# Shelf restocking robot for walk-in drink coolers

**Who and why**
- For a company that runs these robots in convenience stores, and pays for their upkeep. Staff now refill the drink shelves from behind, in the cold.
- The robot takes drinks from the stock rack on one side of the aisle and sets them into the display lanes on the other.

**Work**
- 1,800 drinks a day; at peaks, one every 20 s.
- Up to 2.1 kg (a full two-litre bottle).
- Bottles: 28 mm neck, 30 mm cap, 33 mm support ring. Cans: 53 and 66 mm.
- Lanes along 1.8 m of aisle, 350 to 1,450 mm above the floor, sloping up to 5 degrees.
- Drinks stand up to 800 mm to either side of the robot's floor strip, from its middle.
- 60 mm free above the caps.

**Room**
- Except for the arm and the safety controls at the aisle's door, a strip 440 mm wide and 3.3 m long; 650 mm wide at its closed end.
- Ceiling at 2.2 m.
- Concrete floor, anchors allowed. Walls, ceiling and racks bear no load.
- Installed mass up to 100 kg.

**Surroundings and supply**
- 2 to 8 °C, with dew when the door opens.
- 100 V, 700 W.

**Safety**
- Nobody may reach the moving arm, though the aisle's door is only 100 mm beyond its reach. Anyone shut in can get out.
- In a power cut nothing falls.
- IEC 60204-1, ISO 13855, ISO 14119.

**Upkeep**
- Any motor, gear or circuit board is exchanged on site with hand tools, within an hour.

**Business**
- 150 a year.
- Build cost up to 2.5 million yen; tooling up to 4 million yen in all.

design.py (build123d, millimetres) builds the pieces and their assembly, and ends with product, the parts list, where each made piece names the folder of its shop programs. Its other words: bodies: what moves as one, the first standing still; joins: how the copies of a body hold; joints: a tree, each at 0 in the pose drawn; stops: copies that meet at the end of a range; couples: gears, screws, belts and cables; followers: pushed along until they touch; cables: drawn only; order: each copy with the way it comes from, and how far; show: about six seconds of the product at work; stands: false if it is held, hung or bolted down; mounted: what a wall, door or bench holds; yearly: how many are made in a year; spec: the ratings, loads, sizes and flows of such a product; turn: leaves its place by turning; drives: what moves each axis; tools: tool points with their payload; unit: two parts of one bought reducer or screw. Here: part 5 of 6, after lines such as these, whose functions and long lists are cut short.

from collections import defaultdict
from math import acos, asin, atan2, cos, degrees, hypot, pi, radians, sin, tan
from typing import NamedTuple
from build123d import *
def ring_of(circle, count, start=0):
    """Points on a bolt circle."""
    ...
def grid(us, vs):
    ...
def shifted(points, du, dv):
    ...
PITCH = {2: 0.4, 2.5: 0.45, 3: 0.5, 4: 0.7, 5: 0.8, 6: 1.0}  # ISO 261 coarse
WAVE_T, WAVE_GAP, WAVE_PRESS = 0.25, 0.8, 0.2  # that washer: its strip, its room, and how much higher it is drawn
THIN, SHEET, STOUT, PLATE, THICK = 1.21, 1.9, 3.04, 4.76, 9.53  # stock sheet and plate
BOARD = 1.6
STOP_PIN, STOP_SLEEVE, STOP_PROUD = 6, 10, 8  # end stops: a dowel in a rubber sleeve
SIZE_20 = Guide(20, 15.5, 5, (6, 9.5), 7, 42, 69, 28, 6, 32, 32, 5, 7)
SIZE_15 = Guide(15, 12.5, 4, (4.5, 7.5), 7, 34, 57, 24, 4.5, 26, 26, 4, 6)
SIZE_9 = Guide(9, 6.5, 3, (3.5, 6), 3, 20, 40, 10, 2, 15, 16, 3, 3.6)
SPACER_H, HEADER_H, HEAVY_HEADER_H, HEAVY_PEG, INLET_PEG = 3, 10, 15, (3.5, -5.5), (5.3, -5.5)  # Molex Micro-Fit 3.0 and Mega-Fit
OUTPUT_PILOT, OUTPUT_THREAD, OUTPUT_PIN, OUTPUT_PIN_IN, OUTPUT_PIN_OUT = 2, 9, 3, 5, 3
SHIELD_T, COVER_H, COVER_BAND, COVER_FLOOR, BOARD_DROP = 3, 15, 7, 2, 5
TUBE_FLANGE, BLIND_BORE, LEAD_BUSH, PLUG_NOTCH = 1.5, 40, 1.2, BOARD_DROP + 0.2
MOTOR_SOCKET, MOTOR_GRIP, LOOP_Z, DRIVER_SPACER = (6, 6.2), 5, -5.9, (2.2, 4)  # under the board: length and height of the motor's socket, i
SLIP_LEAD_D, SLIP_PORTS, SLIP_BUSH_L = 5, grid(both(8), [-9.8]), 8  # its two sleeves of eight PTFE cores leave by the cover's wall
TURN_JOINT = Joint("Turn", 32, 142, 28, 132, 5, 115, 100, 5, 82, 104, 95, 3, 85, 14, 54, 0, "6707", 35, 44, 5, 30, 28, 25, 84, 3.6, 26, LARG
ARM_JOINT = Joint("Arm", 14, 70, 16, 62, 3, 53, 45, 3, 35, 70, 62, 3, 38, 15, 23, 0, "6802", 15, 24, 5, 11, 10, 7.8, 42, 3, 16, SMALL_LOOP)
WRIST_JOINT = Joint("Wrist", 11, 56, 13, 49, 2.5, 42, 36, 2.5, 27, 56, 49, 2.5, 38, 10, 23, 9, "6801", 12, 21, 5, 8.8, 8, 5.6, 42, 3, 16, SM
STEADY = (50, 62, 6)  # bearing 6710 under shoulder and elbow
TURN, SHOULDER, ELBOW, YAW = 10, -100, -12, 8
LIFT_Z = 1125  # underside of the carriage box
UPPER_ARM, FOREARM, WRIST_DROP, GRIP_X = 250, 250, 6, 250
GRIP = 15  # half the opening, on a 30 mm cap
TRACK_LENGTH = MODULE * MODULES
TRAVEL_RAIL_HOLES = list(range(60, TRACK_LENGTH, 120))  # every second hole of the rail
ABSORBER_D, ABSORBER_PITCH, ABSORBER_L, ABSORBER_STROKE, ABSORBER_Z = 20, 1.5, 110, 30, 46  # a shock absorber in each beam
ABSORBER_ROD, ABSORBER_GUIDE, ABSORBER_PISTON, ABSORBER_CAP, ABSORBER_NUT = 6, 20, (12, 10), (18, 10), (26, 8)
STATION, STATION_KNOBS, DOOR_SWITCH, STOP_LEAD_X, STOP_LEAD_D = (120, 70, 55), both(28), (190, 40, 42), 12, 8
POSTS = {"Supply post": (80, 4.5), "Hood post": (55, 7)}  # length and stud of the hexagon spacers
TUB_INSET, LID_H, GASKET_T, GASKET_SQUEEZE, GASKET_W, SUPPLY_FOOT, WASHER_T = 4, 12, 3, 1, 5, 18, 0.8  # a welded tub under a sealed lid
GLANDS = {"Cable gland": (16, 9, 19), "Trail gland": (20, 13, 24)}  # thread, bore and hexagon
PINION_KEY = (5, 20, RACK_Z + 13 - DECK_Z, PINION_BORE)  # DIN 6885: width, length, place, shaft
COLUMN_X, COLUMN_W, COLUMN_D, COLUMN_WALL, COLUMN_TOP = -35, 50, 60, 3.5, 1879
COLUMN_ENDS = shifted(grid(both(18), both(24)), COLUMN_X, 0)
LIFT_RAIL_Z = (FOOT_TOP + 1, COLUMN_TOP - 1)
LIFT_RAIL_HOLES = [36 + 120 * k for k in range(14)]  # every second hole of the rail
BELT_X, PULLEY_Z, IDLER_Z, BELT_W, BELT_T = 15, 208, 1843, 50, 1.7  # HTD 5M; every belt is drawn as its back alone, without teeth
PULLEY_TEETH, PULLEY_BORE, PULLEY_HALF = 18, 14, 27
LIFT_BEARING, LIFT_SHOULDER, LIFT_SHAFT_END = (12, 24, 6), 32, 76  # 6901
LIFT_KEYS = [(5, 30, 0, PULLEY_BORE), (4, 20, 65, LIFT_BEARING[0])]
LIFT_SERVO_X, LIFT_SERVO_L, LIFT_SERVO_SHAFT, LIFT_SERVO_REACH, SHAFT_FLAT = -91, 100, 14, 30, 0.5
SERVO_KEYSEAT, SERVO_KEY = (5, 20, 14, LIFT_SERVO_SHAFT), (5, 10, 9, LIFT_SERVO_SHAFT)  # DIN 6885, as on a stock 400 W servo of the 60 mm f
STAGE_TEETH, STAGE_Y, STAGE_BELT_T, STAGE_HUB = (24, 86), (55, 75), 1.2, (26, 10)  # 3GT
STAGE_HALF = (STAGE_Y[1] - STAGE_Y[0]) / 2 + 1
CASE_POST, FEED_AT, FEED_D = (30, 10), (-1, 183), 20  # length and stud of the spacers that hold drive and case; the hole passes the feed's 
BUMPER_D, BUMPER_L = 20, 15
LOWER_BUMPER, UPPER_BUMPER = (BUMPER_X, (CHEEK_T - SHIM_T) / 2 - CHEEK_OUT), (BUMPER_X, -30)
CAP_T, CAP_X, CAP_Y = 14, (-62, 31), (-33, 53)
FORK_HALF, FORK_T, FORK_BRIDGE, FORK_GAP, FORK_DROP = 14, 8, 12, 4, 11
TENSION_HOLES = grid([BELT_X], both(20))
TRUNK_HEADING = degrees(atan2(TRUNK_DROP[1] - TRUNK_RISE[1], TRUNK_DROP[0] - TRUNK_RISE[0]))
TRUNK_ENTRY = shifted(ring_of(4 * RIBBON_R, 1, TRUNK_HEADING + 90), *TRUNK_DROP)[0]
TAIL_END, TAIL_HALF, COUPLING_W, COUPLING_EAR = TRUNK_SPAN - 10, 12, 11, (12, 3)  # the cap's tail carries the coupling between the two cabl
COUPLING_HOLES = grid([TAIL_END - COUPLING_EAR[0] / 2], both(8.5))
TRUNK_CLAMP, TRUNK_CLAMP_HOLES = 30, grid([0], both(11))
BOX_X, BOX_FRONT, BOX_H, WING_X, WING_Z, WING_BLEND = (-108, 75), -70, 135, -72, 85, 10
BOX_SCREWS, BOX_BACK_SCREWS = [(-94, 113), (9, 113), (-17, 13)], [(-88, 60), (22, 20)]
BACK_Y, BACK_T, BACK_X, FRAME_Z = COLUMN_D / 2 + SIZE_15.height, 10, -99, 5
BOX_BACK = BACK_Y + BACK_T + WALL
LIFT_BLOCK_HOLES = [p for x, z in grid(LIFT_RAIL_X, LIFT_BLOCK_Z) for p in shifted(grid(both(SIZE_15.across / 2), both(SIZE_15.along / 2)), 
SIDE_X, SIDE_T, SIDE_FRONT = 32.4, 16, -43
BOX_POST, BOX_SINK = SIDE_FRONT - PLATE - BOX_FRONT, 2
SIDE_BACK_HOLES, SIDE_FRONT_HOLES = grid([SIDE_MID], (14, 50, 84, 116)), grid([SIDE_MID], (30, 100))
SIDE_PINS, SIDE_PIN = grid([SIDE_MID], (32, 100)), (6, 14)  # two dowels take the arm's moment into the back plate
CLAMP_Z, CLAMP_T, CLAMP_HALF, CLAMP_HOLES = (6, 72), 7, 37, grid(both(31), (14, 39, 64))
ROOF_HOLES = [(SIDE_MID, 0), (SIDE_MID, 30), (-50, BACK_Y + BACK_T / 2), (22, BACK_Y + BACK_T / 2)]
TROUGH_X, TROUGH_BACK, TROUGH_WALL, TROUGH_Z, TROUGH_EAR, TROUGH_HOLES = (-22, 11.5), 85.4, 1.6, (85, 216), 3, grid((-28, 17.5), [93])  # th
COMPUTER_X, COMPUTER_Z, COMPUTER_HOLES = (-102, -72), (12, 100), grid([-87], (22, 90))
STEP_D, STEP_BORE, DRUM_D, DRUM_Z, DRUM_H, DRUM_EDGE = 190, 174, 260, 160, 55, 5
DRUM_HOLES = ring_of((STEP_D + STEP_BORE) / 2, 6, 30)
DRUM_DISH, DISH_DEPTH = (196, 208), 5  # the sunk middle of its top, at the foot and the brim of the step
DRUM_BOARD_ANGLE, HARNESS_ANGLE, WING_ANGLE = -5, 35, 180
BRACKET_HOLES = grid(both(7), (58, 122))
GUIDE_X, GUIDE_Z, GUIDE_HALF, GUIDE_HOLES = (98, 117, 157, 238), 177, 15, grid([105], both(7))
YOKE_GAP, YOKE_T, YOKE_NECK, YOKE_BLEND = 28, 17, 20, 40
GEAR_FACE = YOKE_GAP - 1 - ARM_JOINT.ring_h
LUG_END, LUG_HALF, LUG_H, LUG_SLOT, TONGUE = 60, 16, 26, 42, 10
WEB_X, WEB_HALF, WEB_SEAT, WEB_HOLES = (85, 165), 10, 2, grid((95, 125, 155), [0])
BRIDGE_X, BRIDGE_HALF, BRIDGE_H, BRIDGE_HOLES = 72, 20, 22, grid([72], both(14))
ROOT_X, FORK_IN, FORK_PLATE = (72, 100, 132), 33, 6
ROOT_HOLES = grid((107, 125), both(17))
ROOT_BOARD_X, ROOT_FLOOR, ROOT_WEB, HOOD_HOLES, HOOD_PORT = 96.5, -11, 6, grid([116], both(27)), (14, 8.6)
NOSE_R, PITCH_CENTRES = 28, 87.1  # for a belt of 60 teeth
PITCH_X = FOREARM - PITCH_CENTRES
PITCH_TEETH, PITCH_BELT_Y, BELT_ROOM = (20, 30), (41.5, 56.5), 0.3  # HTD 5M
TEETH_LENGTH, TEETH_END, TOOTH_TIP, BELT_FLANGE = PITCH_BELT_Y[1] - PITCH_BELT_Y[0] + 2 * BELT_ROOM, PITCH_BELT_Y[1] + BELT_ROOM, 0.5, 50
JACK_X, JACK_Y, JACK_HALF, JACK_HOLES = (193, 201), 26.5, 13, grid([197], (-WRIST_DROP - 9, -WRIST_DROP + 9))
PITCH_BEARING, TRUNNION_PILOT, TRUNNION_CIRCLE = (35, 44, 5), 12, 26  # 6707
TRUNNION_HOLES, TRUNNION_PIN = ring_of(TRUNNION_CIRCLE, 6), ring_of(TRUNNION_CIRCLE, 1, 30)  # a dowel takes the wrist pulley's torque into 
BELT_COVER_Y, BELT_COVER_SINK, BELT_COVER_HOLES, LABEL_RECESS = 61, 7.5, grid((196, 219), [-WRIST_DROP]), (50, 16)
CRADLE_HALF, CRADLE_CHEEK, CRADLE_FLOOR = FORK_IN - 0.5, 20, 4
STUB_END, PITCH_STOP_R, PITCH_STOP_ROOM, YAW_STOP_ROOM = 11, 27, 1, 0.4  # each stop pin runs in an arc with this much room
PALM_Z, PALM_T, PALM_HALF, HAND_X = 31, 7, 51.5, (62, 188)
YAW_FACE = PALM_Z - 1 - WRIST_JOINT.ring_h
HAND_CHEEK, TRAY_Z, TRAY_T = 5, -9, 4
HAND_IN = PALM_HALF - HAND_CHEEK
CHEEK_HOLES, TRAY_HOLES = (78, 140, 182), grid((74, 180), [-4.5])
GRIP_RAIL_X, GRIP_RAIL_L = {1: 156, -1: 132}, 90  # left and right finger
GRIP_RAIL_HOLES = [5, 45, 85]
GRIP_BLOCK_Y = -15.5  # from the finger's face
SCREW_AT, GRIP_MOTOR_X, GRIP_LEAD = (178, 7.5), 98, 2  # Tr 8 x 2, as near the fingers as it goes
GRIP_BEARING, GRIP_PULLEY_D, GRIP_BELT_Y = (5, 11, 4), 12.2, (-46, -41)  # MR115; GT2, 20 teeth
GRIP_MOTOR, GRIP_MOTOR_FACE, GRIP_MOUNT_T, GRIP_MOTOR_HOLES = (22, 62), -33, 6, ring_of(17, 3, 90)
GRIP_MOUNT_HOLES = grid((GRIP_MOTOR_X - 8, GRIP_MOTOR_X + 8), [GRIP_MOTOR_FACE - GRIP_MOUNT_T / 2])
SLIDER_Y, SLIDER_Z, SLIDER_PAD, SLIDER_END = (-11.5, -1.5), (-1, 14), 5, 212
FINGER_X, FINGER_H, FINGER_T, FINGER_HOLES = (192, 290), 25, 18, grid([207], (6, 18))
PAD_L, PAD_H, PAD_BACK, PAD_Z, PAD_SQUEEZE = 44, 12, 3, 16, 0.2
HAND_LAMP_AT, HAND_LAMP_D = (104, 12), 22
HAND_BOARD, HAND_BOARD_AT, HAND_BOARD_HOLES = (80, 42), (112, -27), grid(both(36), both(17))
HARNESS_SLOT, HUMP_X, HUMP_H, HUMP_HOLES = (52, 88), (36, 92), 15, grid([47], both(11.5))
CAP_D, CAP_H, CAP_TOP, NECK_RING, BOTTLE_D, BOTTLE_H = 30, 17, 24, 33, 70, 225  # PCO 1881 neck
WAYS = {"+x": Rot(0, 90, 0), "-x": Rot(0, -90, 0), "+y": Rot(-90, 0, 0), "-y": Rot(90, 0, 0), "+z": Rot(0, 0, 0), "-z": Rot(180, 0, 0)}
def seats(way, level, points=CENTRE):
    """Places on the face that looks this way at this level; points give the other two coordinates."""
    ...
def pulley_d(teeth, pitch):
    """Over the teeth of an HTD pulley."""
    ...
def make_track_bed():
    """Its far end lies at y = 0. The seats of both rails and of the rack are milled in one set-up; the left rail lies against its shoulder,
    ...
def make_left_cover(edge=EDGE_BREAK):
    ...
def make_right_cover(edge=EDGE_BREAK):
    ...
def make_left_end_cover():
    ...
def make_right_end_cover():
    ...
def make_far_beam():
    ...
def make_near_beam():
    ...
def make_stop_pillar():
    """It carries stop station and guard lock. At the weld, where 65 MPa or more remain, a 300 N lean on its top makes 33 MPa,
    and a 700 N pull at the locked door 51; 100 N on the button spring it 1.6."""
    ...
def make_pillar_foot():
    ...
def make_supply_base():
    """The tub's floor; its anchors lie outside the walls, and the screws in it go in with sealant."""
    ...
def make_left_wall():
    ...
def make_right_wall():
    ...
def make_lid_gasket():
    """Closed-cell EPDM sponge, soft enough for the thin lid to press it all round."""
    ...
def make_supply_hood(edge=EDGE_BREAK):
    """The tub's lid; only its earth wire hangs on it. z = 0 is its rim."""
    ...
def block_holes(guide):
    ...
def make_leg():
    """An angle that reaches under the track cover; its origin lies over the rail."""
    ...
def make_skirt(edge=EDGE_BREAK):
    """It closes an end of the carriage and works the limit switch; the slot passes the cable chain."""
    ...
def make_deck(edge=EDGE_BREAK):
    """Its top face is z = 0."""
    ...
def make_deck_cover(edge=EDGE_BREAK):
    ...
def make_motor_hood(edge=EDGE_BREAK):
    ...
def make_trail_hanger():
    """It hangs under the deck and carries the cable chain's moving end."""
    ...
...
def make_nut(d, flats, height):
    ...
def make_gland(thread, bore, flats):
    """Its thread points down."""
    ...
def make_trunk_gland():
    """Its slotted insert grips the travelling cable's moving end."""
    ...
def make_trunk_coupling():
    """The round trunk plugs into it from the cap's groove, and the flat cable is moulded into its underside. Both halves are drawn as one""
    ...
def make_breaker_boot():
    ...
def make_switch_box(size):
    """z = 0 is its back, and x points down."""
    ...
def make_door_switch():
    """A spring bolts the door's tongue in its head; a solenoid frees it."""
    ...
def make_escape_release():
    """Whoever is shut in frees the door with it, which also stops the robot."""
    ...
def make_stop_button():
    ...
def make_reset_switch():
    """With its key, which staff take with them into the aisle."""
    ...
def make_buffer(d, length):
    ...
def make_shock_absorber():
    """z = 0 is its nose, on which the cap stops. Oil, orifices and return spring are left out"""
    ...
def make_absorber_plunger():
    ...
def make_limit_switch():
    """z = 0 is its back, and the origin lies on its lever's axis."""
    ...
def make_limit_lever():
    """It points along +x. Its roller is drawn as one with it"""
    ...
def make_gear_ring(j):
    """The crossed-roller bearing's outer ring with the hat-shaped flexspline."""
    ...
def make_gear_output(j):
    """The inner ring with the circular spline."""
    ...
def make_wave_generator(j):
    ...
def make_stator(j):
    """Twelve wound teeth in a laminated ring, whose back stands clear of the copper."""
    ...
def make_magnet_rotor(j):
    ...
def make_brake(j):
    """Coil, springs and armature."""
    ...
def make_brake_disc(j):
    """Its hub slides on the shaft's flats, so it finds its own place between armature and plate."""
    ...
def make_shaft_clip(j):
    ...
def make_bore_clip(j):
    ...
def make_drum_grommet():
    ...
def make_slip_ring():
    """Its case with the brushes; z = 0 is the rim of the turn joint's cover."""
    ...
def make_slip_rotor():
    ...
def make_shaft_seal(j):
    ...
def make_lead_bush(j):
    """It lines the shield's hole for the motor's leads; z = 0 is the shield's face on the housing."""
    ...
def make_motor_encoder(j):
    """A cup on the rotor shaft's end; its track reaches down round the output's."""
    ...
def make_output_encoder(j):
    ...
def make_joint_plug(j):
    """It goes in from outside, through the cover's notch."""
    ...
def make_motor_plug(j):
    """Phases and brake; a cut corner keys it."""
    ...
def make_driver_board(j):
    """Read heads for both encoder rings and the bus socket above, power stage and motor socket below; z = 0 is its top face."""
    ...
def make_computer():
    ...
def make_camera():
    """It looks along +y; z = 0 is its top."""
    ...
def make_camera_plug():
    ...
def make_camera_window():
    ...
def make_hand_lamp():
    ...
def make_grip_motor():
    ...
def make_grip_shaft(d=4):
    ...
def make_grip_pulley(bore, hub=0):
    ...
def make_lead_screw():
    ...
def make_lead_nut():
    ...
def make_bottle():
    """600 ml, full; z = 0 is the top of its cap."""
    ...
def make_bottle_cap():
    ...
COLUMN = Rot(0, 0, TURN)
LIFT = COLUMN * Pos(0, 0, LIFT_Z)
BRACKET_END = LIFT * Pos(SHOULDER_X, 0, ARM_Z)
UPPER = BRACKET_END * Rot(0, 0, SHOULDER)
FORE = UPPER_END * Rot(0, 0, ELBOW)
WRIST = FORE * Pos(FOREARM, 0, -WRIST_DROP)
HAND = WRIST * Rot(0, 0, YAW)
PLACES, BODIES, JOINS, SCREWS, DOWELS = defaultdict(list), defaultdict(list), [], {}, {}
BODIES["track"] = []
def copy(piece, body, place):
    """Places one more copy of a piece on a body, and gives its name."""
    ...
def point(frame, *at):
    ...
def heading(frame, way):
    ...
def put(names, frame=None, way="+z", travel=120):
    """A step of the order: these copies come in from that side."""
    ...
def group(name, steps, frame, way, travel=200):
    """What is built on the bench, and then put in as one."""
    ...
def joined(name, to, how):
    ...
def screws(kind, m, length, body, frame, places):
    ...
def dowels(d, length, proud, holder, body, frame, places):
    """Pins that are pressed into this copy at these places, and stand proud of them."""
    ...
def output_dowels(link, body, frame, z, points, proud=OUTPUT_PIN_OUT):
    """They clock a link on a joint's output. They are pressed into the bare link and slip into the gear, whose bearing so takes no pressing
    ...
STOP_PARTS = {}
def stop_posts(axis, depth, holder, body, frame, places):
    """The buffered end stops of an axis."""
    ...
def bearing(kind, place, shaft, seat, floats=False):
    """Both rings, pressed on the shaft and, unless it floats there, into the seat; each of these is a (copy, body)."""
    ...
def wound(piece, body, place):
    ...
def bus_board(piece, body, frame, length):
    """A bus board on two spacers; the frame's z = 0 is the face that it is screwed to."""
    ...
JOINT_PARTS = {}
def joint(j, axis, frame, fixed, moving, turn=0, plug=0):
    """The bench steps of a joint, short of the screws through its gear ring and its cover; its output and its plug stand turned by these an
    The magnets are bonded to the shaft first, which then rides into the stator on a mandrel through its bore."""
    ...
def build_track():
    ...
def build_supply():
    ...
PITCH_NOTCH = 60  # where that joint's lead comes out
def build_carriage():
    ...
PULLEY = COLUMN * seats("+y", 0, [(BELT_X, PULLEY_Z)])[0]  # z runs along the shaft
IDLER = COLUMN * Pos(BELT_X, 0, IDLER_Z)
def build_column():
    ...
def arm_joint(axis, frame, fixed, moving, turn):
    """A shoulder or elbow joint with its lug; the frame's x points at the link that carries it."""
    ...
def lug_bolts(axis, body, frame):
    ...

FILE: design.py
DRUM = LIFT * Pos(0, 0, DRUM_Z)
DRUM_TAP = DRUM * on_drum(DRUM_BOARD_ANGLE) * Pos(0, 0, STOUT)

def build_lift():
    body, back, roof = "lift", BACK_Y + BACK_T, BOX_H + PLATE
    side = [put(copy("Side plate", body, LIFT)), put(copy("Bracket", body, LIFT), LIFT, "+x", 30), screws("Cap", 5, 20, body, LIFT, seats("-x", SIDE_X + 5.5, BRACKET_HOLES)),
            put(copy("Cable guide", body, LIFT), LIFT, "+z", 30), screws("Button", 3, 8, body, LIFT, seats("+z", BOX_H + STOUT, GUIDE_HOLES))]
    plate = copy("Back plate", body, LIFT)
    pinned = [put(plate), dowels(*SIDE_PIN, SIDE_PIN[1] / 2, plate, body, LIFT, seats("-y", BACK_Y, SIDE_PINS))]
    steps = [*group("back plate", pinned, LIFT, "+y", 40), screws("Cap", 4, 10, body, LIFT, seats("+y", back - 5, LIFT_BLOCK_HOLES)),
             *group("bracket", side, LIFT, "-y", 120), screws("Cap", 5, 16, body, LIFT, seats("+y", back - 5.5, SIDE_BACK_HOLES)),
             put(copy("Clamp plate", body, LIFT), LIFT, "-y", 100), put(copy("Belt clamp", body, LIFT), LIFT, "-y", 100), screws("Cap", 4, 20, body, LIFT, seats("+x", SIDE_X + SIDE_T - 4.5, CLAMP_HOLES)),
             put(copy("Computer", body, LIFT), LIFT, "-y", 100), screws("Cap", 3, 10, body, LIFT, seats("+y", back - 5, COMPUTER_HOLES)),
             put(copy("Front plate", body, LIFT), LIFT, "-y", 30), screws("Cap", 4, 12, body, LIFT, seats("-y", SIDE_FRONT - PLATE, SIDE_FRONT_HOLES)),
             screws("Cap", 3, 10, body, LIFT, seats("-y", SIDE_FRONT - PLATE, COMPUTER_HOLES))]
    cap, top, over = copy("Top cap", "column", COLUMN * Pos(0, 0, COLUMN_TOP)), COLUMN_TOP + CAP_T, COLUMN_TOP - LIFT_Z
    axle, clamp = IDLER * WAYS["+y"], COLUMN * Pos(0, 0, top) * ALONG_TRUNK * Pos(TRUNK_CLAMP, 0, 0)
    head = [put(copy("Idler fork", "column", IDLER)), put([copy("Idler", "idler", axle), copy("Idler sleeve", "column", axle)], COLUMN, "+x", 40),
            screws("Cap", 6, 65, "column", IDLER, seats("-y", 4 - PULLEY_HALF - 0.5 - FORK_T)), put(cap, COLUMN, "+z", 30), screws("Cap", 5, 22, "column", COLUMN, seats("+z", top - 5.5, TENSION_HOLES)),
            put(copy("Bumper", "column", COLUMN * seats("-z", COLUMN_TOP, [UPPER_BUMPER])[0]), COLUMN, "-z", 30)]
    floor = copy("Drum floor", body, DRUM)
    grip, tail = DRUM * Pos(*TRUNK_ENTRY, 0) * Rot(0, 0, TRUNK_HEADING) * WAYS["-z"], COLUMN * Pos(0, 0, COLUMN_TOP) * ALONG_TRUNK
    drum = [put(floor), put(copy("Trunk gland", body, grip), grip, "+z", 30), put(copy("Trail gland nut", body, grip * Pos(0, 0, -STOUT)), grip, "-z", 15), *bus_board("Junction board", body, DRUM_TAP, 8),
            put([copy("Drum grommet", body, DRUM * on_drum(angle)) for angle in (WING_ANGLE, HARNESS_ANGLE)], DRUM, "+z", 15)]
    shell = copy("Drum", body, DRUM)
    nuts = [put(joined(copy("Rivet nut", body, DRUM * p), shell, "crimp"), DRUM * p, "+z", 15) for p in hatch_seats(DRUM_D)]
    steps += [*group("head", head, COLUMN, "+z", 80), screws("Cap", 5, 20, "column", COLUMN, seats("+z", top - 5.5, COLUMN_ENDS)),
              put(copy("Trunk clamp", "column", clamp), COLUMN, "+z", 20), screws("Cap", 3, 10, "column", clamp, seats("+z", 4, TRUNK_CLAMP_HOLES)),
              put(copy("Trunk coupling", "column", tail), COLUMN, "+z", 30), screws("Button", 3, 8, "column", tail, seats("+z", CAP_T + COUPLING_EAR[1], COUPLING_HOLES)),
              wound("Lift belt", "column", PULLEY * Rot(0, 0, -90)),
              put(copy("Box front", body, LIFT), LIFT, "-y", 100), screws("Cap", 3, 25, body, LIFT, seats("-y", BOX_FRONT + BOX_SINK, BOX_SCREWS)),
              put(copy("Box back", body, LIFT), LIFT, "+y", 100), screws("Button", 3, 10, body, LIFT, seats("+y", BOX_BACK, BOX_BACK_SCREWS)),
              put(copy("Trunk guide", body, LIFT), LIFT, "+y", 40), screws("Button", 3, 12, body, LIFT, seats("+y", BOX_BACK + TROUGH_EAR, TROUGH_HOLES)),
              put(copy("Roof plate", body, LIFT * Pos(0, 0, BOX_H)), LIFT, "+z", over), screws("Cap", 4, 12, body, LIFT, seats("+z", roof, ROOF_HOLES)),
              put(copy("Step ring", body, LIFT * Pos(0, 0, roof)), LIFT, "+z", over), *group("drum floor", drum, LIFT, "+z", over),
              put(copy("Drum core", body, DRUM * Pos(0, 0, STOUT)), LIFT, "+z", over), *group("drum", [put(shell), *nuts], LIFT, "+z", over),
              screws("Cap", 4, 75, body, DRUM, seats("+z", DRUM_H - DISH_DEPTH, DRUM_HOLES)), put(copy("Hatch", body, DRUM), LIFT, "+x", 15)]
    return steps + [screws("Button", 3, 8, body, DRUM, [p]) for p in hatch_seats(DRUM_D + 4)]


PITCH_FRAME = FORE * seats("+y", FORK_IN - WRIST_JOINT.ring_h, [(PITCH_X, -WRIST_DROP)])[0] * Rot(0, 0, 180 + PITCH_NOTCH)
YAW_FRAME = WRIST * Pos(0, 0, YAW_FACE) * Rot(0, 0, 180)
ROOT_TAP = Pos(ROOT_BOARD_X, 0, ROOT_FLOOR)


def build_arm():
    j, inward, axes = ARM_JOINT, BRACKET_END * Rot(0, 0, 180), [(0, 0), (UPPER_ARM, 0)]
    top, lower = UPPER * Pos(0, 0, YOKE_GAP), UPPER * Pos(0, 0, -YOKE_GAP) * WAYS["-z"]
    shoulder, elbow = arm_joint("shoulder", inward, "lift", "upper arm", SHOULDER + 180), arm_joint("elbow", FORE, "forearm", "upper arm", -ELBOW)
    plate, yoke = copy("Lower yoke", "upper arm", lower), copy("Upper yoke", "upper arm", top)
    steady = []
    for axis, frame, body in (("shoulder", inward, "lift"), ("elbow", FORE, "forearm")):
        race = frame * Pos(0, 0, GEAR_FACE + j.bottom)
        steady += [put(bearing("6710", race, (JOINT_PARTS[axis]["cover"], body), (plate, "upper arm"), floats=True), UPPER, "-z", 20),
                   put(copy(f"Wave washer {STEADY[1]}", "upper arm", race * Pos(0, 0, -WAVE_GAP)), UPPER, "-z", 20)]
    upper = [put(yoke), output_dowels(yoke, "upper arm", top, OUTPUT_PILOT, [p for x, y in axes for p in shifted(j.output_pin, x, y)]),
             put(copy("Web", "upper arm", UPPER), UPPER, "-z", 30), screws("Cap", 5, 20, "upper arm", top, seats("+z", YOKE_T - 5.5, WEB_HOLES)),
             *group("shoulder joint", shoulder, UPPER, "-z", 30), *group("elbow joint", elbow, UPPER, "-z", 30),
             screws("Cap", 3, 16, "upper arm", top, seats("+z", YOKE_T - 5, [p for x, y in axes for p in shifted(j.output_holes, x, y)])),
             *steady, put(plate, UPPER, "-z", 30), screws("Cap", 5, 20, "upper arm", lower, seats("+z", YOKE_T - 5.5, WEB_HOLES)),
             put(copy("Cable bridge", "upper arm", top * Pos(0, 0, YOKE_T)), UPPER, "+z", 30), screws("Cap", 3, 12, "upper arm", top, seats("+z", YOKE_T + 6, BRIDGE_HOLES))]
    return [*group("upper arm", upper, LIFT, "+x", 100), *lug_bolts("shoulder", "lift", inward), *group("forearm", build_forearm(), FORE, "+x", 60), *lug_bolts("elbow", "forearm", FORE)]


def build_forearm():
    j, body, out = WRIST_JOINT, "forearm", FORK_IN + FORK_PLATE
    pitch = joint(j, "pitch", PITCH_FRAME, body, "pitch output") + [screws("Button", 2.5, 25, body, PITCH_FRAME, seats("-z", j.bottom, j.cover_holes))]
    yaw = joint(j, "yaw", YAW_FRAME, "cradle", "hand", YAW + 180) + [screws("Cap", 2.5, 16, "cradle", YAW_FRAME, seats("+z", j.ring_h - j.ring_screw - 1, j.ring_holes))]
    yaw.append(dowels(OUTPUT_PIN, OUTPUT_PIN_IN + OUTPUT_PIN_OUT, OUTPUT_PIN_OUT, JOINT_PARTS["yaw"]["gear"][0], "cradle", YAW_FRAME, seats("+z", j.ring_h, ring_of(j.ring_circle, 1))))
    STOP_PARTS["yaw"] = yaw[-1]["put"]
    carrier = copy("Cradle", "cradle", WRIST)
    cradle = [put(carrier), dowels(OUTPUT_PIN, OUTPUT_PIN_IN + OUTPUT_PIN_OUT, OUTPUT_PIN_OUT, carrier, "cradle", WRIST, CRADLE_PIN),
              *group("yaw joint", yaw, WRIST, "+z", 80), screws("Button", 2.5, 30, "cradle", YAW_FRAME, seats("-z", j.bottom - CRADLE_FLOOR, j.cover_holes))]
    faces, sides = {way: WRIST * seats(way, side * CRADLE_HALF)[0] for way, side in (("+y", 1), ("-y", -1))}, {}
    for way, wall, axle in (("+y", "Drive plate", "Wrist pulley"), ("-y", "Idle plate", "Wrist stub")):  # pressed on the bench, with a sleeve under the inner ring
        plate, name = copy(wall, body, FORE), copy(axle, "cradle", faces[way])
        sides[way] = [put(plate), put(bearing("6707", faces[way] * Pos(0, 0, out - PITCH_BEARING[2] - CRADLE_HALF), (name, "cradle"), (plate, body)), FORE, way, 20), put(name, FORE, way, 30)]
        if way == "-y":
            sides[way] += stop_posts("pitch", FORK_PLATE, plate, body, FORE, PITCH_STOP)
    hub, flange = PITCH_FRAME * Pos(0, 0, j.top), faces["+y"] * Pos(0, 0, TEETH_END - CRADLE_HALF)
    pulley = copy("Drive pulley", "pitch output", hub)
    return [put(copy("Forearm root", body, FORE)), *bus_board("Forearm board", body, FORE * ROOT_TAP, 10),
            put(copy("Forearm hood", body, FORE * Pos(0, 0, LUG_H)), FORE, "+z", 30), screws("Button", 3, 8, body, FORE, seats("+z", LUG_H + 1.6, HOOD_HOLES)),
            *group("drive side", sides["+y"], FORE, "+y", 30), screws("Button", 4, 12, body, FORE, seats("+y", out, ROOT_HOLES)),
            *group("pitch joint", pitch, FORE, "-y", 80), screws("Button", 2.5, 25, body, FORE, seats("+y", out, PITCH_RING_HOLES)),
            put(copy("Jack block", body, FORE), FORE, "-y", 30), screws("Button", 3, 16, body, FORE, seats("+y", out, JACK_HOLES)),
            screws("Set", 4, 10, body, FORE, seats("+x", PITCH_X + j.d / 2 + 10, [(JACK_Y, -WRIST_DROP)])),
            *group("drive pulley", [put(pulley), output_dowels(pulley, "pitch output", hub, 0, j.output_pin, OUTPUT_PIN_IN - 0.5)], FORE, "+y", 30),
            screws("Button", 2.5, 8, "pitch output", hub, seats("+z", 3, j.output_holes)),
            *group("cradle", cradle, FORE, "-y", 80), *group("idle side", sides["-y"], FORE, "-y", 30), screws("Button", 4, 12, body, FORE, seats("-y", -out, ROOT_HOLES)),
            screws("Cap", 3, 12, "cradle", faces["-y"], seats("+z", STUB_END - 3.2, TRUNNION_HOLES)),
            wound("Pitch belt", body, FORE * seats("+y", sum(PITCH_BELT_Y) / 2, [(PITCH_X, -WRIST_DROP)])[0]),
            put(copy("Pulley flange", "cradle", flange), FORE, "+y", 30), screws("Button", 3, 30, "cradle", flange, seats("+z", THIN, TRUNNION_HOLES)),
            put(copy("Belt cover", body, FORE), FORE, "+y", 30), screws("Cap", 3, 20, body, FORE, seats("+y", BELT_COVER_Y - BELT_COVER_SINK, BELT_COVER_HOLES))]


GRIP_SCREW = HAND * seats("+y", 0, [SCREW_AT])[0]
GRIP_DRIVE = HAND * seats("-y", GRIP_MOTOR_FACE, [(GRIP_MOTOR_X, SCREW_AT[1])])[0]
FINGERS = (("left", 1, "+y"), ("right", -1, "-y"))
OPEN = 8  # each finger opens by this much to let a bottle in or out


def build_hand():
    body, palm, top = "hand", HAND * Pos(0, 0, PALM_Z), PALM_Z + PALM_T
    plate, screw = copy("Palm", body, palm), copy("Lead screw", "grip screw", GRIP_SCREW)
    steps = [put(plate), output_dowels(plate, body, palm, OUTPUT_PILOT, WRIST_JOINT.output_pin)]
    slides, fingers = [], []
    for name, side, way in FINGERS:
        finger, face = f"{name} finger", HAND * Pos(0, side * GRIP, 0)
        rail = palm * Pos(GRIP_RAIL_X[side], side * (HAND_IN - 0.5), 0) * (Rot(180, 0, 0) if side > 0 else Rot(0, 180, 0))
        steps += [put(copy("Grip rail", body, rail), HAND, "-z", 20), screws("Cap", 3, 10, body, rail, seats("+z", SIZE_9.rail_web, grid([0], GRIP_RAIL_HOLES)))]
        runner = copy("Grip block", finger, face * Pos(GRIP_RAIL_X[side], side * GRIP_BLOCK_Y, PALM_Z) * Rot(180, 0, 0))
        slider, tip = copy(f"{name.title()} slider", finger, face), copy(f"{name.title()} finger", finger, face)
        nut = joined(copy("Lead nut", finger, face * seats(way, side * SLIDER_Y[1], [SCREW_AT])[0]), slider, "glue")
        slides.append(group(f"{name} slider", [put(slider), put(nut, HAND, way, 20), put(runner, HAND, "+z", 20), screws("Button", 3, 25, finger, face, seats("-z", SLIDER_Z[0], slider_holes(side, 1))),
                                               screws("Button", 3, 8, finger, face, seats("-z", PALM_Z - SIZE_9.height - SLIDER_PAD, slider_holes(side, -1)))], HAND, way, 90))
        pad = joined(copy("Pad", finger, face * Pos(GRIP_X, 0, PAD_Z) * Rot(0, 0, 90 - 90 * side)), tip, "glue")
        fingers += [*group(finger, [put(tip), put(pad, HAND, "-y" if side > 0 else "+y", 10)], HAND, way, 30), screws("Cap", 3, 16, finger, face, seats(way, side * (SLIDER_Y[1] + 9), FINGER_HOLES))]
    belt_face = HAND * seats("-y", GRIP_BELT_Y[1], [SCREW_AT])[0]
    steps += [*slides[0], put(screw, HAND, "-y", 90), *slides[1], put(joined(copy("Screw pulley", "grip screw", belt_face), screw, "glue"), HAND, "-y", 20)]
    shaft, wheel = copy("Grip shaft", "grip motor", GRIP_DRIVE), GRIP_DRIVE * Pos(0, 0, GRIP_MOTOR_FACE - GRIP_BELT_Y[1])
    motor = [put(copy("Motor mount", body, HAND)), put([copy("Grip motor", body, GRIP_DRIVE), shaft], HAND, "+y", 30), screws("Cap", 2, 6, body, GRIP_DRIVE, seats("+z", GRIP_MOUNT_T - 2.5, GRIP_MOTOR_HOLES)),
             put(joined(copy("Motor pulley", "grip motor", wheel), shaft, "glue"), HAND, "-y", 20)]
    steps += [*group("grip motor", motor, HAND, "-z", 50), screws("Button", 3, 12, body, HAND, seats("+z", top, GRIP_MOUNT_HOLES)),
              wound("Grip belt", body, wheel * Pos(0, 0, (GRIP_BELT_Y[1] - GRIP_BELT_Y[0]) / 2))]
    for name, side, way in FINGERS:
        cheek = copy(f"{name.title()} cheek", body, HAND)
        steps += [put(bearing("MR115", HAND * seats(way, side * HAND_IN, [SCREW_AT])[0], (screw, "grip screw"), (cheek, body)), HAND, way, 15), put(cheek, HAND, way, 20),
                  put(joined(copy("Hand lamp", body, HAND * seats(way, side * PALM_HALF, [HAND_LAMP_AT])[0]), cheek, "glue"), HAND, way, 15)]
    tray, board = copy("Hand tray", body, HAND), HAND * Pos(HAND_BOARD_AT[0], 0, HAND_BOARD_AT[1])
    below = [put(tray), put([joined(copy("Insert M2.5", body, board * Pos(*p, 0)), tray, "press") for p in HAND_BOARD_HOLES], HAND, "+z", 40)]
    below += [put([joined(copy("Insert M3", body, HAND * p), tray, "press") for p in seats(way, side * HAND_IN, TRAY_HOLES)], HAND, way, 15) for _, side, way in FINGERS]
    below += [put(copy("Hand board", body, board), HAND, "+z", 70), screws("Cap", 2.5, 5, body, board, seats("+z", BOARD, HAND_BOARD_HOLES))]
    cameras = [copy("Camera", body, HAND * p) for p in CAMERA_PLACES]
    below += [put([camera, copy("Camera window", body, HAND * p)], HAND, "-z", 40) for camera, p in zip(cameras, CAMERA_PLACES)]
    below.append(screws("Button", 3, 6, body, HAND, seats("+z", TRAY_Z + TRAY_T - 1.8, CAMERA_HOLES)))
    below += [put(joined(copy("Camera plug", body, HAND * p * USB_SEAT), camera, "press"), HAND * p, "-y", 12) for camera, p in zip(cameras, CAMERA_PLACES)]
    steps += [screws("Button", 2.5, 12, body, HAND, seats("+z", top, PALM_CHEEK_HOLES)), *group("hand tray", below, HAND, "-z", 60),
              *[screws("Button", 3, 8, body, HAND, seats(way, side * PALM_HALF, TRAY_HOLES)) for _, side, way in FINGERS],
              put(copy("Hump", body, HAND * Pos(0, 0, top)), HAND, "+z", 20), screws("Button", 3, 6, body, HAND, seats("+z", top + 2, HUMP_HOLES)), *fingers]
    neck = HAND * Pos(GRIP_X, 0, CAP_TOP)
    bottle = copy("Bottle", "bottle", neck)
    opened = {piece: [OPEN * v for v in heading(HAND, way)] for name, _, way in FINGERS for piece in BODIES[f"{name} finger"]}
    return [*group("hand", steps, HAND, "+z", 60), screws("Button", 2.5, 12, body, HAND, seats("+z", top, WRIST_JOINT.output_holes)),
            {"group": "bottle", "steps": [put(bottle), put(copy("Bottle cap", "bottle", neck), HAND, "+z", 30)]}, put("@bottle", HAND, "+x", 100) | {"aside": opened}]


ORDER = build_track() + build_supply() + build_carriage() + build_column() + build_lift() + build_arm() + build_hand()


def placed(piece, shape):
    return [place * shape for place in PLACES[piece]]


if __name__ == "__main__":
    assembly = Compound(children=[
        *placed("Track bed", make_track_bed()),  # Track bed
        *placed("Left cover", make_left_cover()),  # Left cover
        *placed("Right cover", make_right_cover()),  # Right cover
        *placed("Left end cover", make_left_end_cover()),  # Left end cover
        *placed("Right end cover", make_right_end_cover()),  # Right end cover
        *placed("Far beam", make_far_beam()),  # Far beam
        *placed("Near beam", make_near_beam()),  # Near beam
        *placed("Pillar foot", make_pillar_foot()),  # Pillar foot
        *placed("Stop pillar", make_stop_pillar()),  # Stop pillar
        *placed("Rack", make_rack()),  # Rack
        *placed("Shock absorber", make_shock_absorber()),  # Shock absorber
        *placed("Absorber plunger", make_absorber_plunger()),  # Absorber plunger
        *placed("Absorber nut", make_nut(ABSORBER_D, *ABSORBER_NUT)),  # Absorber nut
        *placed("Limit switch", make_limit_switch()),  # Limit switch
        *placed("Limit lever", make_limit_lever()),  # Limit lever
        *placed("Supply base", make_supply_base()),  # Supply base
        *placed("Left wall", make_left_wall()),  # Left wall
        *placed("Right wall", make_right_wall()),  # Right wall
        *placed("Supply hood", make_supply_hood()),  # Supply hood
        *placed("Lid gasket", make_lid_gasket()),  # Lid gasket
        *placed("Breaker boot", make_breaker_boot()),  # Breaker boot
        *placed("Sealing washer", make_sleeve(4.3, 9, 0, WASHER_T)),  # Sealing washer
        *placed("Stop station", make_switch_box(STATION)),  # Stop station
        *placed("Stop button", make_stop_button()),  # Stop button
        *placed("Reset switch", make_reset_switch()),  # Reset switch
        *placed("Door switch", make_door_switch()),  # Door switch
        *placed("Escape release", make_escape_release()),  # Escape release
        *placed("Travel rail", make_rail(SIZE_20, TRACK_LENGTH, TRAVEL_RAIL_HOLES)),  # Travel rail
        *placed("Travel block", make_guide_block(SIZE_20)),  # Travel block
        *placed("Drive supply", make_supply_unit("Drive supply")),  # Drive supply
        *placed("Logic supply", make_supply_unit("Logic supply")),  # Logic supply
        *placed("Breaker", make_supply_unit("Breaker")),  # Breaker
        *placed("Contactor", make_supply_unit("Contactor")),  # Contactor
        *placed("Braking chopper", make_supply_unit("Braking chopper")),  # Braking chopper
        *placed("Safety relay", make_supply_unit("Safety relay")),  # Safety relay
        *placed("Terminal block", make_supply_unit("Terminal block")),  # Terminal block
        *placed("Supply post", make_spacer(*POSTS["Supply post"])),  # Supply post
        *placed("Cable gland", make_gland(*GLANDS["Cable gland"])),  # Cable gland
        *placed("Cable gland nut", make_nut(16, 19, 4)),  # Cable gland nut
        *placed("Trail gland", make_gland(*GLANDS["Trail gland"])),  # Trail gland
        *placed("Trail gland nut", make_nut(20, 24, 4)),  # Trail gland nut
        *placed("Earth nut", make_nut(4, 7, -3.2)),  # Earth nut
        *placed("Earth stud", make_earth_stud()),  # Earth stud
        *placed("Toothed washer", make_toothed_washer()),  # Toothed washer
        *placed("Leg", make_leg()),  # Leg
        *placed("Skirt", make_skirt()),  # Skirt
        *placed("Deck", make_deck()),  # Deck
        *placed("Deck cover", make_deck_cover()),  # Deck cover
        *placed("Motor hood", make_motor_hood()),  # Motor hood
        *placed("Trail hanger", make_trail_hanger()),  # Trail hanger
        *placed("Chain link", make_chain_link()),  # Chain link

        *placed("Travel servo", make_travel_servo()),  # Travel servo
        *placed("Travel shaft", make_travel_shaft()),  # Travel shaft
        *placed("Pinion", make_pinion()),  # Pinion
        *placed("Servo drive", make_servo_drive()),  # Servo drive
        *placed("Deck board", make_bus_board("Deck board")),  # Deck board
        *placed("Junction board", make_bus_board("Junction board")),  # Junction board
        *placed("Forearm board", make_bus_board("Forearm board")),  # Forearm board
        *placed("Mount ring", make_mount_ring()),  # Mount ring
        *placed("Hood post", make_spacer(*POSTS["Hood post"])),  # Hood post
        *placed("Board spacer", make_sleeve(2.7, 5, 0, SPACER_H)),  # Board spacer
        *placed("Driver spacer", make_sleeve(*DRIVER_SPACER, 0, BOARD_DROP)),  # Driver spacer
        *placed("Slip ring", make_slip_ring()),  # Slip ring
        *placed("Slip ring rotor", make_slip_rotor()),  # Slip ring rotor
        *placed("Slip ring bush", make_sleeve(SLIP_LEAD_D + 0.2, SLIP_LEAD_D + LEAD_BUSH + 0.2, 0, SLIP_BUSH_L)),  # Slip ring bush
        *placed("Slip ring dog", make_slip_ring_dog()),  # Slip ring dog
        *placed("Turn housing", make_housing(TURN_JOINT)),  # Turn housing
        *placed("Turn shaft", make_rotor_shaft(TURN_JOINT)),  # Turn shaft
        *placed("Turn shield", make_shield(TURN_JOINT)),  # Turn shield
        *placed("Turn cover", make_joint_cover(TURN_JOINT)),  # Turn cover
        *placed("Turn encoder tube", make_encoder_tube(TURN_JOINT)),  # Turn encoder tube
        *placed("Turn gear ring", make_gear_ring(TURN_JOINT)),  # Turn gear ring
        *placed("Turn gear output", make_gear_output(TURN_JOINT)),  # Turn gear output
        *placed("Turn wave generator", make_wave_generator(TURN_JOINT)),  # Turn wave generator
        *placed("Turn stator", make_stator(TURN_JOINT)),  # Turn stator
        *placed("Turn rotor", make_magnet_rotor(TURN_JOINT)),  # Turn rotor
        *placed("Turn seal", make_shaft_seal(TURN_JOINT)),  # Turn seal
        *placed("Turn lead bush", make_lead_bush(TURN_JOINT)),  # Turn lead bush
        *placed("Turn motor encoder", make_motor_encoder(TURN_JOINT)),  # Turn motor encoder
        *placed("Turn output encoder", make_output_encoder(TURN_JOINT)),  # Turn output encoder
        *placed("Turn driver", make_driver_board(TURN_JOINT)),  # Turn driver
        *placed("Turn plug", make_joint_plug(TURN_JOINT)),  # Turn plug
        *placed("Turn motor plug", make_motor_plug(TURN_JOINT)),  # Turn motor plug
        *placed("Turn shaft clip", make_shaft_clip(TURN_JOINT)),  # Turn shaft clip
        *placed("Turn bore clip", make_bore_clip(TURN_JOINT)),  # Turn bore clip
        *placed("Arm housing", make_housing(ARM_JOINT)),  # Arm housing
        *placed("Arm shaft", make_rotor_shaft(ARM_JOINT)),  # Arm shaft
        *placed("Arm shield", make_shield(ARM_JOINT)),  # Arm shield
        *placed("Arm cover", make_joint_cover(ARM_JOINT)),  # Arm cover
        *placed("Arm encoder tube", make_encoder_tube(ARM_JOINT)),  # Arm encoder tube
        *placed("Arm gear ring", make_gear_ring(ARM_JOINT)),  # Arm gear ring
        *placed("Arm gear output", make_gear_output(ARM_JOINT)),  # Arm gear output
        *placed("Arm wave generator", make_wave_generator(ARM_JOINT)),  # Arm wave generator
        *placed("Arm stator", make_stator(ARM_JOINT)),  # Arm stator
        *placed("Arm rotor", make_magnet_rotor(ARM_JOINT)),  # Arm rotor
        *placed("Arm seal", make_shaft_seal(ARM_JOINT)),  # Arm seal
        *placed("Arm lead bush", make_lead_bush(ARM_JOINT)),  # Arm lead bush
        *placed("Arm motor encoder", make_motor_encoder(ARM_JOINT)),  # Arm motor encoder
        *placed("Arm output encoder", make_output_encoder(ARM_JOINT)),  # Arm output encoder
        *placed("Arm driver", make_driver_board(ARM_JOINT)),  # Arm driver
        *placed("Arm plug", make_joint_plug(ARM_JOINT)),  # Arm plug
        *placed("Arm motor plug", make_motor_plug(ARM_JOINT)),  # Arm motor plug
        *placed("Arm shaft clip", make_shaft_clip(ARM_JOINT)),  # Arm shaft clip
        *placed("Arm bore clip", make_bore_clip(ARM_JOINT)),  # Arm bore clip
        *placed("Wrist housing", make_housing(WRIST_JOINT)),  # Wrist housing
        *placed("Wrist shaft", make_rotor_shaft(WRIST_JOINT)),  # Wrist shaft
        *placed("Wrist shield", make_shield(WRIST_JOINT)),  # Wrist shield
        *placed("Wrist cover", make_joint_cover(WRIST_JOINT)),  # Wrist cover
        *placed("Wrist encoder tube", make_encoder_tube(WRIST_JOINT)),  # Wrist encoder tube
        *placed("Wrist gear ring", make_gear_ring(WRIST_JOINT)),  # Wrist gear ring
        *placed("Wrist gear output", make_gear_output(WRIST_JOINT)),  # Wrist gear output
        *placed("Wrist wave generator", make_wave_generator(WRIST_JOINT)),  # Wrist wave generator
        *placed("Wrist stator", make_stator(WRIST_JOINT)),  # Wrist stator
        *placed("Wrist rotor", make_magnet_rotor(WRIST_JOINT)),  # Wrist rotor
        *placed("Wrist brake", make_brake(WRIST_JOINT)),  # Wrist brake
        *placed("Wrist brake disc", make_brake_disc(WRIST_JOINT)),  # Wrist brake disc
        *placed("Wrist seal", make_shaft_seal(WRIST_JOINT)),  # Wrist seal
        *placed("Wrist lead bush", make_lead_bush(WRIST_JOINT)),  # Wrist lead bush
        *placed("Wrist motor encoder", make_motor_encoder(WRIST_JOINT)),  # Wrist motor encoder
        *placed("Wrist output encoder", make_output_encoder(WRIST_JOINT)),  # Wrist output encoder
        *placed("Wrist driver", make_driver_board(WRIST_JOINT)),  # Wrist driver
        *placed("Wrist plug", make_joint_plug(WRIST_JOINT)),  # Wrist plug
        *placed("Wrist motor plug", make_motor_plug(WRIST_JOINT)),  # Wrist motor plug
        *placed("Wrist shaft clip", make_shaft_clip(WRIST_JOINT)),  # Wrist shaft clip
        *placed("Wrist bore clip", make_bore_clip(WRIST_JOINT)),  # Wrist bore clip
        *placed("Foot flange", make_foot_flange()),  # Foot flange
        *placed("Foot plate", make_foot_plate()),  # Foot plate
        *placed("Front cheek", make_front_cheek()),  # Front cheek
        *placed("Back cheek", make_back_cheek()),  # Back cheek
        *placed("Column", make_column()),  # Column
        *placed("Column shim", make_column_shim()),  # Column shim
        *placed("Lift shaft", make_lift_shaft()),  # Lift shaft
        *placed("Motor plate", make_motor_plate()),  # Motor plate
        *placed("Lift servo", make_lift_servo()),  # Lift servo
        *placed("Lift rotor", make_lift_rotor()),  # Lift rotor
        *placed("Stage guard", make_stage_guard()),  # Stage guard
        *placed("Drive case", make_drive_case()),  # Drive case
        *placed("Case post", make_spacer(*CASE_POST, 3, 5.5)),  # Case post
        *placed("Case lid", make_case_lid()),  # Case lid
        *placed("Top cap", make_top_cap()),  # Top cap
        *placed("Trunk clamp", make_trunk_clamp()),  # Trunk clamp
        *placed("Idler fork", make_idler_fork()),  # Idler fork
        *placed("Lift rail", make_rail(SIZE_15, LIFT_RAIL_Z[1] - LIFT_RAIL_Z[0], LIFT_RAIL_HOLES)),  # Lift rail
        *placed("Lift block", make_guide_block(SIZE_15)),  # Lift block
        *placed("Lift pulley", make_pulley(PULLEY_TEETH, 5, PULLEY_HALF, PULLEY_BORE, LIFT_KEYS[0][0], flange=5)),  # Lift pulley
        *placed("Idler", make_pulley(PULLEY_TEETH, 5, PULLEY_HALF, 10.05, flange=5)),  # Idler
        *placed("Idler sleeve", make_sleeve(6.1, 10, -PULLEY_HALF - 0.5, PULLEY_HALF + 0.5)),  # Idler sleeve
        *placed("Servo pulley", make_servo_pulley()),  # Servo pulley
        *placed("Stage pulley", make_pulley(STAGE_TEETH[1], 3, STAGE_HALF, LIFT_BEARING[0], LIFT_KEYS[1][0])),  # Stage pulley
        *placed("Lift belt", make_belt(IDLER_Z - PULLEY_Z, pulley_d(PULLEY_TEETH, 5), pulley_d(PULLEY_TEETH, 5), BELT_T, BELT_W)),  # Lift belt
        *placed("Stage belt", make_belt(BELT_X - LIFT_SERVO_X, *(pulley_d(n, 3) for n in STAGE_TEETH), STAGE_BELT_T, STAGE_Y[1] - STAGE_Y[0])),  # Stage belt
        *placed("Key 5x30", make_key(*LIFT_KEYS[0][:2])),  # Key 5x30
        *placed("Key 4x20", make_key(*LIFT_KEYS[1][:2])),  # Key 4x20
        *placed("Key 5x10", make_key(*SERVO_KEY[:2])),  # Key 5x10
        *placed("Status lamp", make_sleeve(0, 9, 0, 4)),  # Status lamp
        *placed("Bumper", make_buffer(BUMPER_D, BUMPER_L)),  # Bumper
        *placed("Stop sleeve", make_sleeve(STOP_PIN - 0.2, STOP_SLEEVE, 0, STOP_PROUD)),  # Stop sleeve
        *placed("Back plate", make_back_plate()),  # Back plate
        *placed("Side plate", make_side_plate()),  # Side plate
        *placed("Belt clamp", make_belt_clamp()),  # Belt clamp
        *placed("Clamp plate", make_clamp_plate()),  # Clamp plate
        *placed("Front plate", make_front_plate()),  # Front plate
        *placed("Computer", make_computer()),  # Computer
        *placed("Box front", make_box_front()),  # Box front
        *placed("Box back", make_box_back()),  # Box back
        *placed("Roof plate", make_roof_plate()),  # Roof plate
        *placed("Step ring", make_step_ring()),  # Step ring
        *placed("Drum floor", make_drum_floor()),  # Drum floor
        *placed("Drum core", make_drum_core()),  # Drum core
        *placed("Drum", make_drum()),  # Drum
        *placed("Hatch", make_hatch()),  # Hatch
        *placed("Bracket", make_bracket()),  # Bracket
        *placed("Cable guide", make_cable_guide()),  # Cable guide
        *placed("Lug", make_lug()),  # Lug
        *placed("Upper yoke", make_upper_yoke()),  # Upper yoke
        *placed("Lower yoke", make_lower_yoke()),  # Lower yoke
        *placed("Web", make_web()),  # Web
        *placed("Cable bridge", make_cable_bridge()),  # Cable bridge
        *placed("Forearm root", make_forearm_root()),  # Forearm root
        *placed("Forearm hood", make_forearm_hood()),  # Forearm hood
        *placed("Drive plate", make_drive_plate()),  # Drive plate
        *placed("Jack block", make_jack_block()),  # Jack block
        *placed("Idle plate", make_idle_plate()),  # Idle plate
        *placed("Belt cover", make_belt_cover()),  # Belt cover
        *placed("Drive pulley", make_drive_pulley()),  # Drive pulley
        *placed("Wrist pulley", make_wrist_pulley()),  # Wrist pulley
        *placed("Pulley flange", make_pulley_flange()),  # Pulley flange
        *placed("Wrist stub", make_wrist_stub()),  # Wrist stub
        *placed("Cradle", make_cradle()),  # Cradle
        *placed("Pitch belt", make_belt(PITCH_CENTRES, *(pulley_d(n, 5) for n in PITCH_TEETH), BELT_T, PITCH_BELT_Y[1] - PITCH_BELT_Y[0])),  # Pitch belt
        *placed("Palm", make_palm()),  # Palm
        *placed("Left cheek", make_left_cheek()),  # Left cheek
        *placed("Right cheek", make_right_cheek()),  # Right cheek
        *placed("Motor mount", make_motor_mount()),  # Motor mount
        *placed("Left slider", make_left_slider()),  # Left slider
        *placed("Right slider", make_right_slider()),  # Right slider
        *placed("Left finger", make_left_finger()),  # Left finger
        *placed("Right finger", make_right_finger()),  # Right finger
        *placed("Pad", make_pad()),  # Pad
        *placed("Hand tray", make_hand_tray()),  # Hand tray
        *placed("Hump", make_hump()),  # Hump
        *placed("Hand board", make_hand_board()),  # Hand board
        *placed("Camera", make_camera()),  # Camera
        *placed("Camera window", make_camera_window()),  # Camera window
        *placed("Camera plug", make_camera_plug()),  # Camera plug
        *placed("Hand lamp", make_hand_lamp()),  # Hand lamp
        *placed("Grip motor", make_grip_motor()),  # Grip motor
        *placed("Lead screw", make_lead_screw()),  # Lead screw
        *placed("Lead nut", make_lead_nut()),  # Lead nut
        *placed("Grip rail", make_rail(SIZE_9, GRIP_RAIL_L, GRIP_RAIL_HOLES)),  # Grip rail
        *placed("Grip block", make_guide_block(SIZE_9)),  # Grip block
        *placed("Grip shaft", make_grip_shaft()),  # Grip shaft
        *placed("Plug", make_plug()),  # Plug
        *placed("Earth lug", make_earth_lug()),  # Earth lug
        *placed("Key 5x20", make_key(*PINION_KEY[:2])),  # Key 5x20
        *placed("Trunk gland", make_trunk_gland()),  # Trunk gland
        *placed("Drum grommet", make_drum_grommet()),  # Drum grommet
        *placed("Trunk coupling", make_trunk_coupling()),  # Trunk coupling
        *placed("Trunk guide", make_trunk_guide()),  # Trunk guide
        *placed("Rivet nut", make_sleeve(3, 5, -9, -0.05)),  # Rivet nut
        *placed("Motor pulley", make_grip_pulley(4)),  # Motor pulley
        *placed("Screw pulley", make_grip_pulley(GRIP_BEARING[0], 0.5)),  # Screw pulley
        *placed("Grip belt", make_belt(SCREW_AT[0] - GRIP_MOTOR_X, GRIP_PULLEY_D, GRIP_PULLEY_D, 0.65, 4)),  # Grip belt
        *placed("Bottle", make_bottle()),  # Bottle
        *placed("Bottle cap", make_bottle_cap()),  # Bottle cap
        *placed("Insert M3", make_sleeve(3, 4, -4, 0)),  # Insert M3
        *placed("Insert M2.5", make_sleeve(2.5, 3.5, -4, 0)),  # Insert M2.5
        *placed("Bearing 6802 inner", make_inner_ring(ARM_JOINT.shaft_d, ARM_JOINT.bearing_d, ARM_JOINT.bearing_w)),  # Bearing 6802 inner
        *placed("Bearing 6802 outer", make_outer_ring(ARM_JOINT.shaft_d, ARM_JOINT.bearing_d, ARM_JOINT.bearing_w)),  # Bearing 6802 outer
        *placed("Bearing 6801 inner", make_inner_ring(WRIST_JOINT.shaft_d, WRIST_JOINT.bearing_d, WRIST_JOINT.bearing_w)),  # Bearing 6801 inner
        *placed("Bearing 6801 outer", make_outer_ring(WRIST_JOINT.shaft_d, WRIST_JOINT.bearing_d, WRIST_JOINT.bearing_w)),  # Bearing 6801 outer
        *placed("Bearing 6901 inner", make_inner_ring(*LIFT_BEARING)),  # Bearing 6901 inner
        *placed("Bearing 6901 outer", make_outer_ring(*LIFT_BEARING)),  # Bearing 6901 outer
        *placed("Bearing 6710 inner", make_inner_ring(*STEADY)),  # Bearing 6710 inner
        *placed("Bearing 6710 outer", make_outer_ring(*STEADY)),  # Bearing 6710 outer
        *placed("Bearing 6707 inner", make_inner_ring(*PITCH_BEARING)),  # Bearing 6707 inner
        *placed("Bearing 6707 outer", make_outer_ring(*PITCH_BEARING)),  # Bearing 6707 outer
        *placed("Bearing MR115 inner", make_inner_ring(*GRIP_BEARING)),  # Bearing MR115 inner
        *placed("Bearing MR115 outer", make_outer_ring(*GRIP_BEARING)),  # Bearing MR115 outer
        *placed("Wave washer 21", make_wave_washer(WRIST_JOINT.bearing_d)),  # Wave washer 21
        *placed("Wave washer 24", make_wave_washer(ARM_JOINT.bearing_d)),  # Wave washer 24
        *placed("Wave washer 44", make_wave_washer(TURN_JOINT.bearing_d)),  # Wave washer 44
        *placed("Wave washer 62", make_wave_washer(STEADY[1])),  # Wave washer 62
        *placed("Diamond pin", make_diamond_pin()),  # Diamond pin
        *placed("Dowel 3x8", make_dowel(3, 8)),  # Dowel 3x8
        *placed("Dowel 4x20", make_dowel(4, 20)),  # Dowel 4x20
        *placed("Dowel 4x30", make_dowel(4, 30)),  # Dowel 4x30
        *placed("Dowel 6x14", make_dowel(6, 14)),  # Dowel 6x14
        *placed("Dowel 6x16", make_dowel(6, 16)),  # Dowel 6x16
        *placed("Button screw M2.5x8", make_screw("Button", 2.5, 8)),  # Button screw M2.5x8
        *placed("Button screw M2.5x12", make_screw("Button", 2.5, 12)),  # Button screw M2.5x12
        *placed("Button screw M2.5x25", make_screw("Button", 2.5, 25)),  # Button screw M2.5x25
        *placed("Button screw M2.5x30", make_screw("Button", 2.5, 30)),  # Button screw M2.5x30
        *placed("Button screw M3x6", make_screw("Button", 3, 6)),  # Button screw M3x6
        *placed("Button screw M3x8", make_screw("Button", 3, 8)),  # Button screw M3x8
        *placed("Button screw M3x10", make_screw("Button", 3, 10)),  # Button screw M3x10
        *placed("Button screw M3x12", make_screw("Button", 3, 12)),  # Button screw M3x12
        *placed("Button screw M3x16", make_screw("Button", 3, 16)),  # Button screw M3x16
        *placed("Button screw M3x25", make_screw("Button", 3, 25)),  # Button screw M3x25
        *placed("Button screw M3x30", make_screw("Button", 3, 30)),  # Button screw M3x30
        *placed("Button screw M4x8", make_screw("Button", 4, 8)),  # Button screw M4x8
        *placed("Button screw M4x10", make_screw("Button", 4, 10)),  # Button screw M4x10
        *placed("Button screw M4x12", make_screw("Button", 4, 12)),  # Button screw M4x12
        *placed("Button screw M5x12", make_screw("Button", 5, 12)),  # Button screw M5x12
        *placed("Button screw M5x30", make_screw("Button", 5, 30)),  # Button screw M5x30
        *placed("Cap screw M2x6", make_screw("Cap", 2, 6)),  # Cap screw M2x6
        *placed("Cap screw M2x10", make_screw("Cap", 2, 10)),  # Cap screw M2x10
        *placed("Cap screw M2.5x5", make_screw("Cap", 2.5, 5)),  # Cap screw M2.5x5
        *placed("Cap screw M2.5x8", make_screw("Cap", 2.5, 8)),  # Cap screw M2.5x8
        *placed("Cap screw M2.5x10", make_screw("Cap", 2.5, 10)),  # Cap screw M2.5x10
        *placed("Cap screw M2.5x16", make_screw("Cap", 2.5, 16)),  # Cap screw M2.5x16
        *placed("Cap screw M3x10", make_screw("Cap", 3, 10)),  # Cap screw M3x10
        *placed("Cap screw M3x12", make_screw("Cap", 3, 12)),  # Cap screw M3x12
        *placed("Cap screw M3x14", make_screw("Cap", 3, 14)),  # Cap screw M3x14
        *placed("Cap screw M3x16", make_screw("Cap", 3, 16)),  # Cap screw M3x16
        *placed("Cap screw M3x20", make_screw("Cap", 3, 20)),  # Cap screw M3x20
        *placed("Cap screw M3x25", make_screw("Cap", 3, 25)),  # Cap screw M3x25
        *placed("Cap screw M4x6", make_screw("Cap", 4, 6)),  # Cap screw M4x6
        *placed("Cap screw M4x8", make_screw("Cap", 4, 8)),  # Cap screw M4x8
        *placed("Cap screw M4x10", make_screw("Cap", 4, 10)),  # Cap screw M4x10
        *placed("Cap screw M4x12", make_screw("Cap", 4, 12)),  # Cap screw M4x12
        *placed("Cap screw M4x14", make_screw("Cap", 4, 14)),  # Cap screw M4x14
        *placed("Cap screw M4x16", make_screw("Cap", 4, 16)),  # Cap screw M4x16
        *placed("Cap screw M4x20", make_screw("Cap", 4, 20)),  # Cap screw M4x20
        *placed("Cap screw M4x75", make_screw("Cap", 4, 75)),  # Cap screw M4x75
        *placed("Cap screw M5x14", make_screw("Cap", 5, 14)),  # Cap screw M5x14
        *placed("Cap screw M5x16", make_screw("Cap", 5, 16)),  # Cap screw M5x16
        *placed("Cap screw M5x20", make_screw("Cap", 5, 20)),  # Cap screw M5x20
        *placed("Cap screw M5x22", make_screw("Cap", 5, 22)),  # Cap screw M5x22
        *placed("Cap screw M5x50", make_screw("Cap", 5, 50)),  # Cap screw M5x50
        *placed("Cap screw M6x18", make_screw("Cap", 6, 18)),  # Cap screw M6x18
        *placed("Cap screw M6x65", make_screw("Cap", 6, 65)),  # Cap screw M6x65
        *placed("Cap screw M6x85", make_screw("Cap", 6, 85)),  # Cap screw M6x85
        *placed("Lug screw M5x16", make_screw("Cap", 5, 16)),  # Lug screw M5x16
        *placed("Flat screw M3x6", make_screw("Flat", 3, 6)),  # Flat screw M3x6
        *placed("Flat screw M5x20", make_screw("Flat", 5, 20)),  # Flat screw M5x20
        *placed("Set screw M4x4", make_screw("Set", 4, 4)),  # Set screw M4x4
        *placed("Set screw M4x5", make_screw("Set", 4, 5)),  # Set screw M4x5
        *placed("Set screw M4x10", make_screw("Set", 4, 10)),  # Set screw M4x10
        *placed("Set screw M6x12", make_screw("Set", 6, 12)),  # Set screw M6x12
    ])

# ---------------------------------------------------------------- the product
ALUMINIUM, EXTRUDED, FOLDING, STEEL = "aluminium 6061-T6", "aluminium 6063-T6", "aluminium 5052-H32", "steel DC01"
BRIGHT, BLACK, GREY, CHAMPAGNE = "#c4c7ca anodised", "#1c1c1e anodised", "#9a9a94 anodised", "#c9c3b6 anodised"
DARK_COAT, GREY_COAT, NYLON = "#3a3c3e paint", "#a9abad paint", "#202022 plastic"


def made(material, finish, *names):
    return {name: {"folder": name.lower().replace(" ", "_"), "material": material, "finish": finish} for name in names}


def bought(name, material, grams, finish=None, threads=None, **more):
    return {"bought": name, "material": material, "grams": grams, "finish": finish or material} | ({"threads": threads} if threads else {}) | more


def threads(places, m, depth, pitch=None, male=False):
    return [{"male": male, "d": m, "pitch": pitch or PITCH[m], "from": point(p, 0, 0, 0), "to": point(p, 0, 0, -depth)} for p in places]


def guide_pieces(axis, name, g, rail_grams, block_grams):
    return {f"{axis} rail": bought(name, "steel", rail_grams, "stainless steel"),
            f"{axis} block": bought(name, "steel", block_grams, "stainless steel", threads(seats("+z", g.height, block_holes(g)), g.screw, g.thread))}
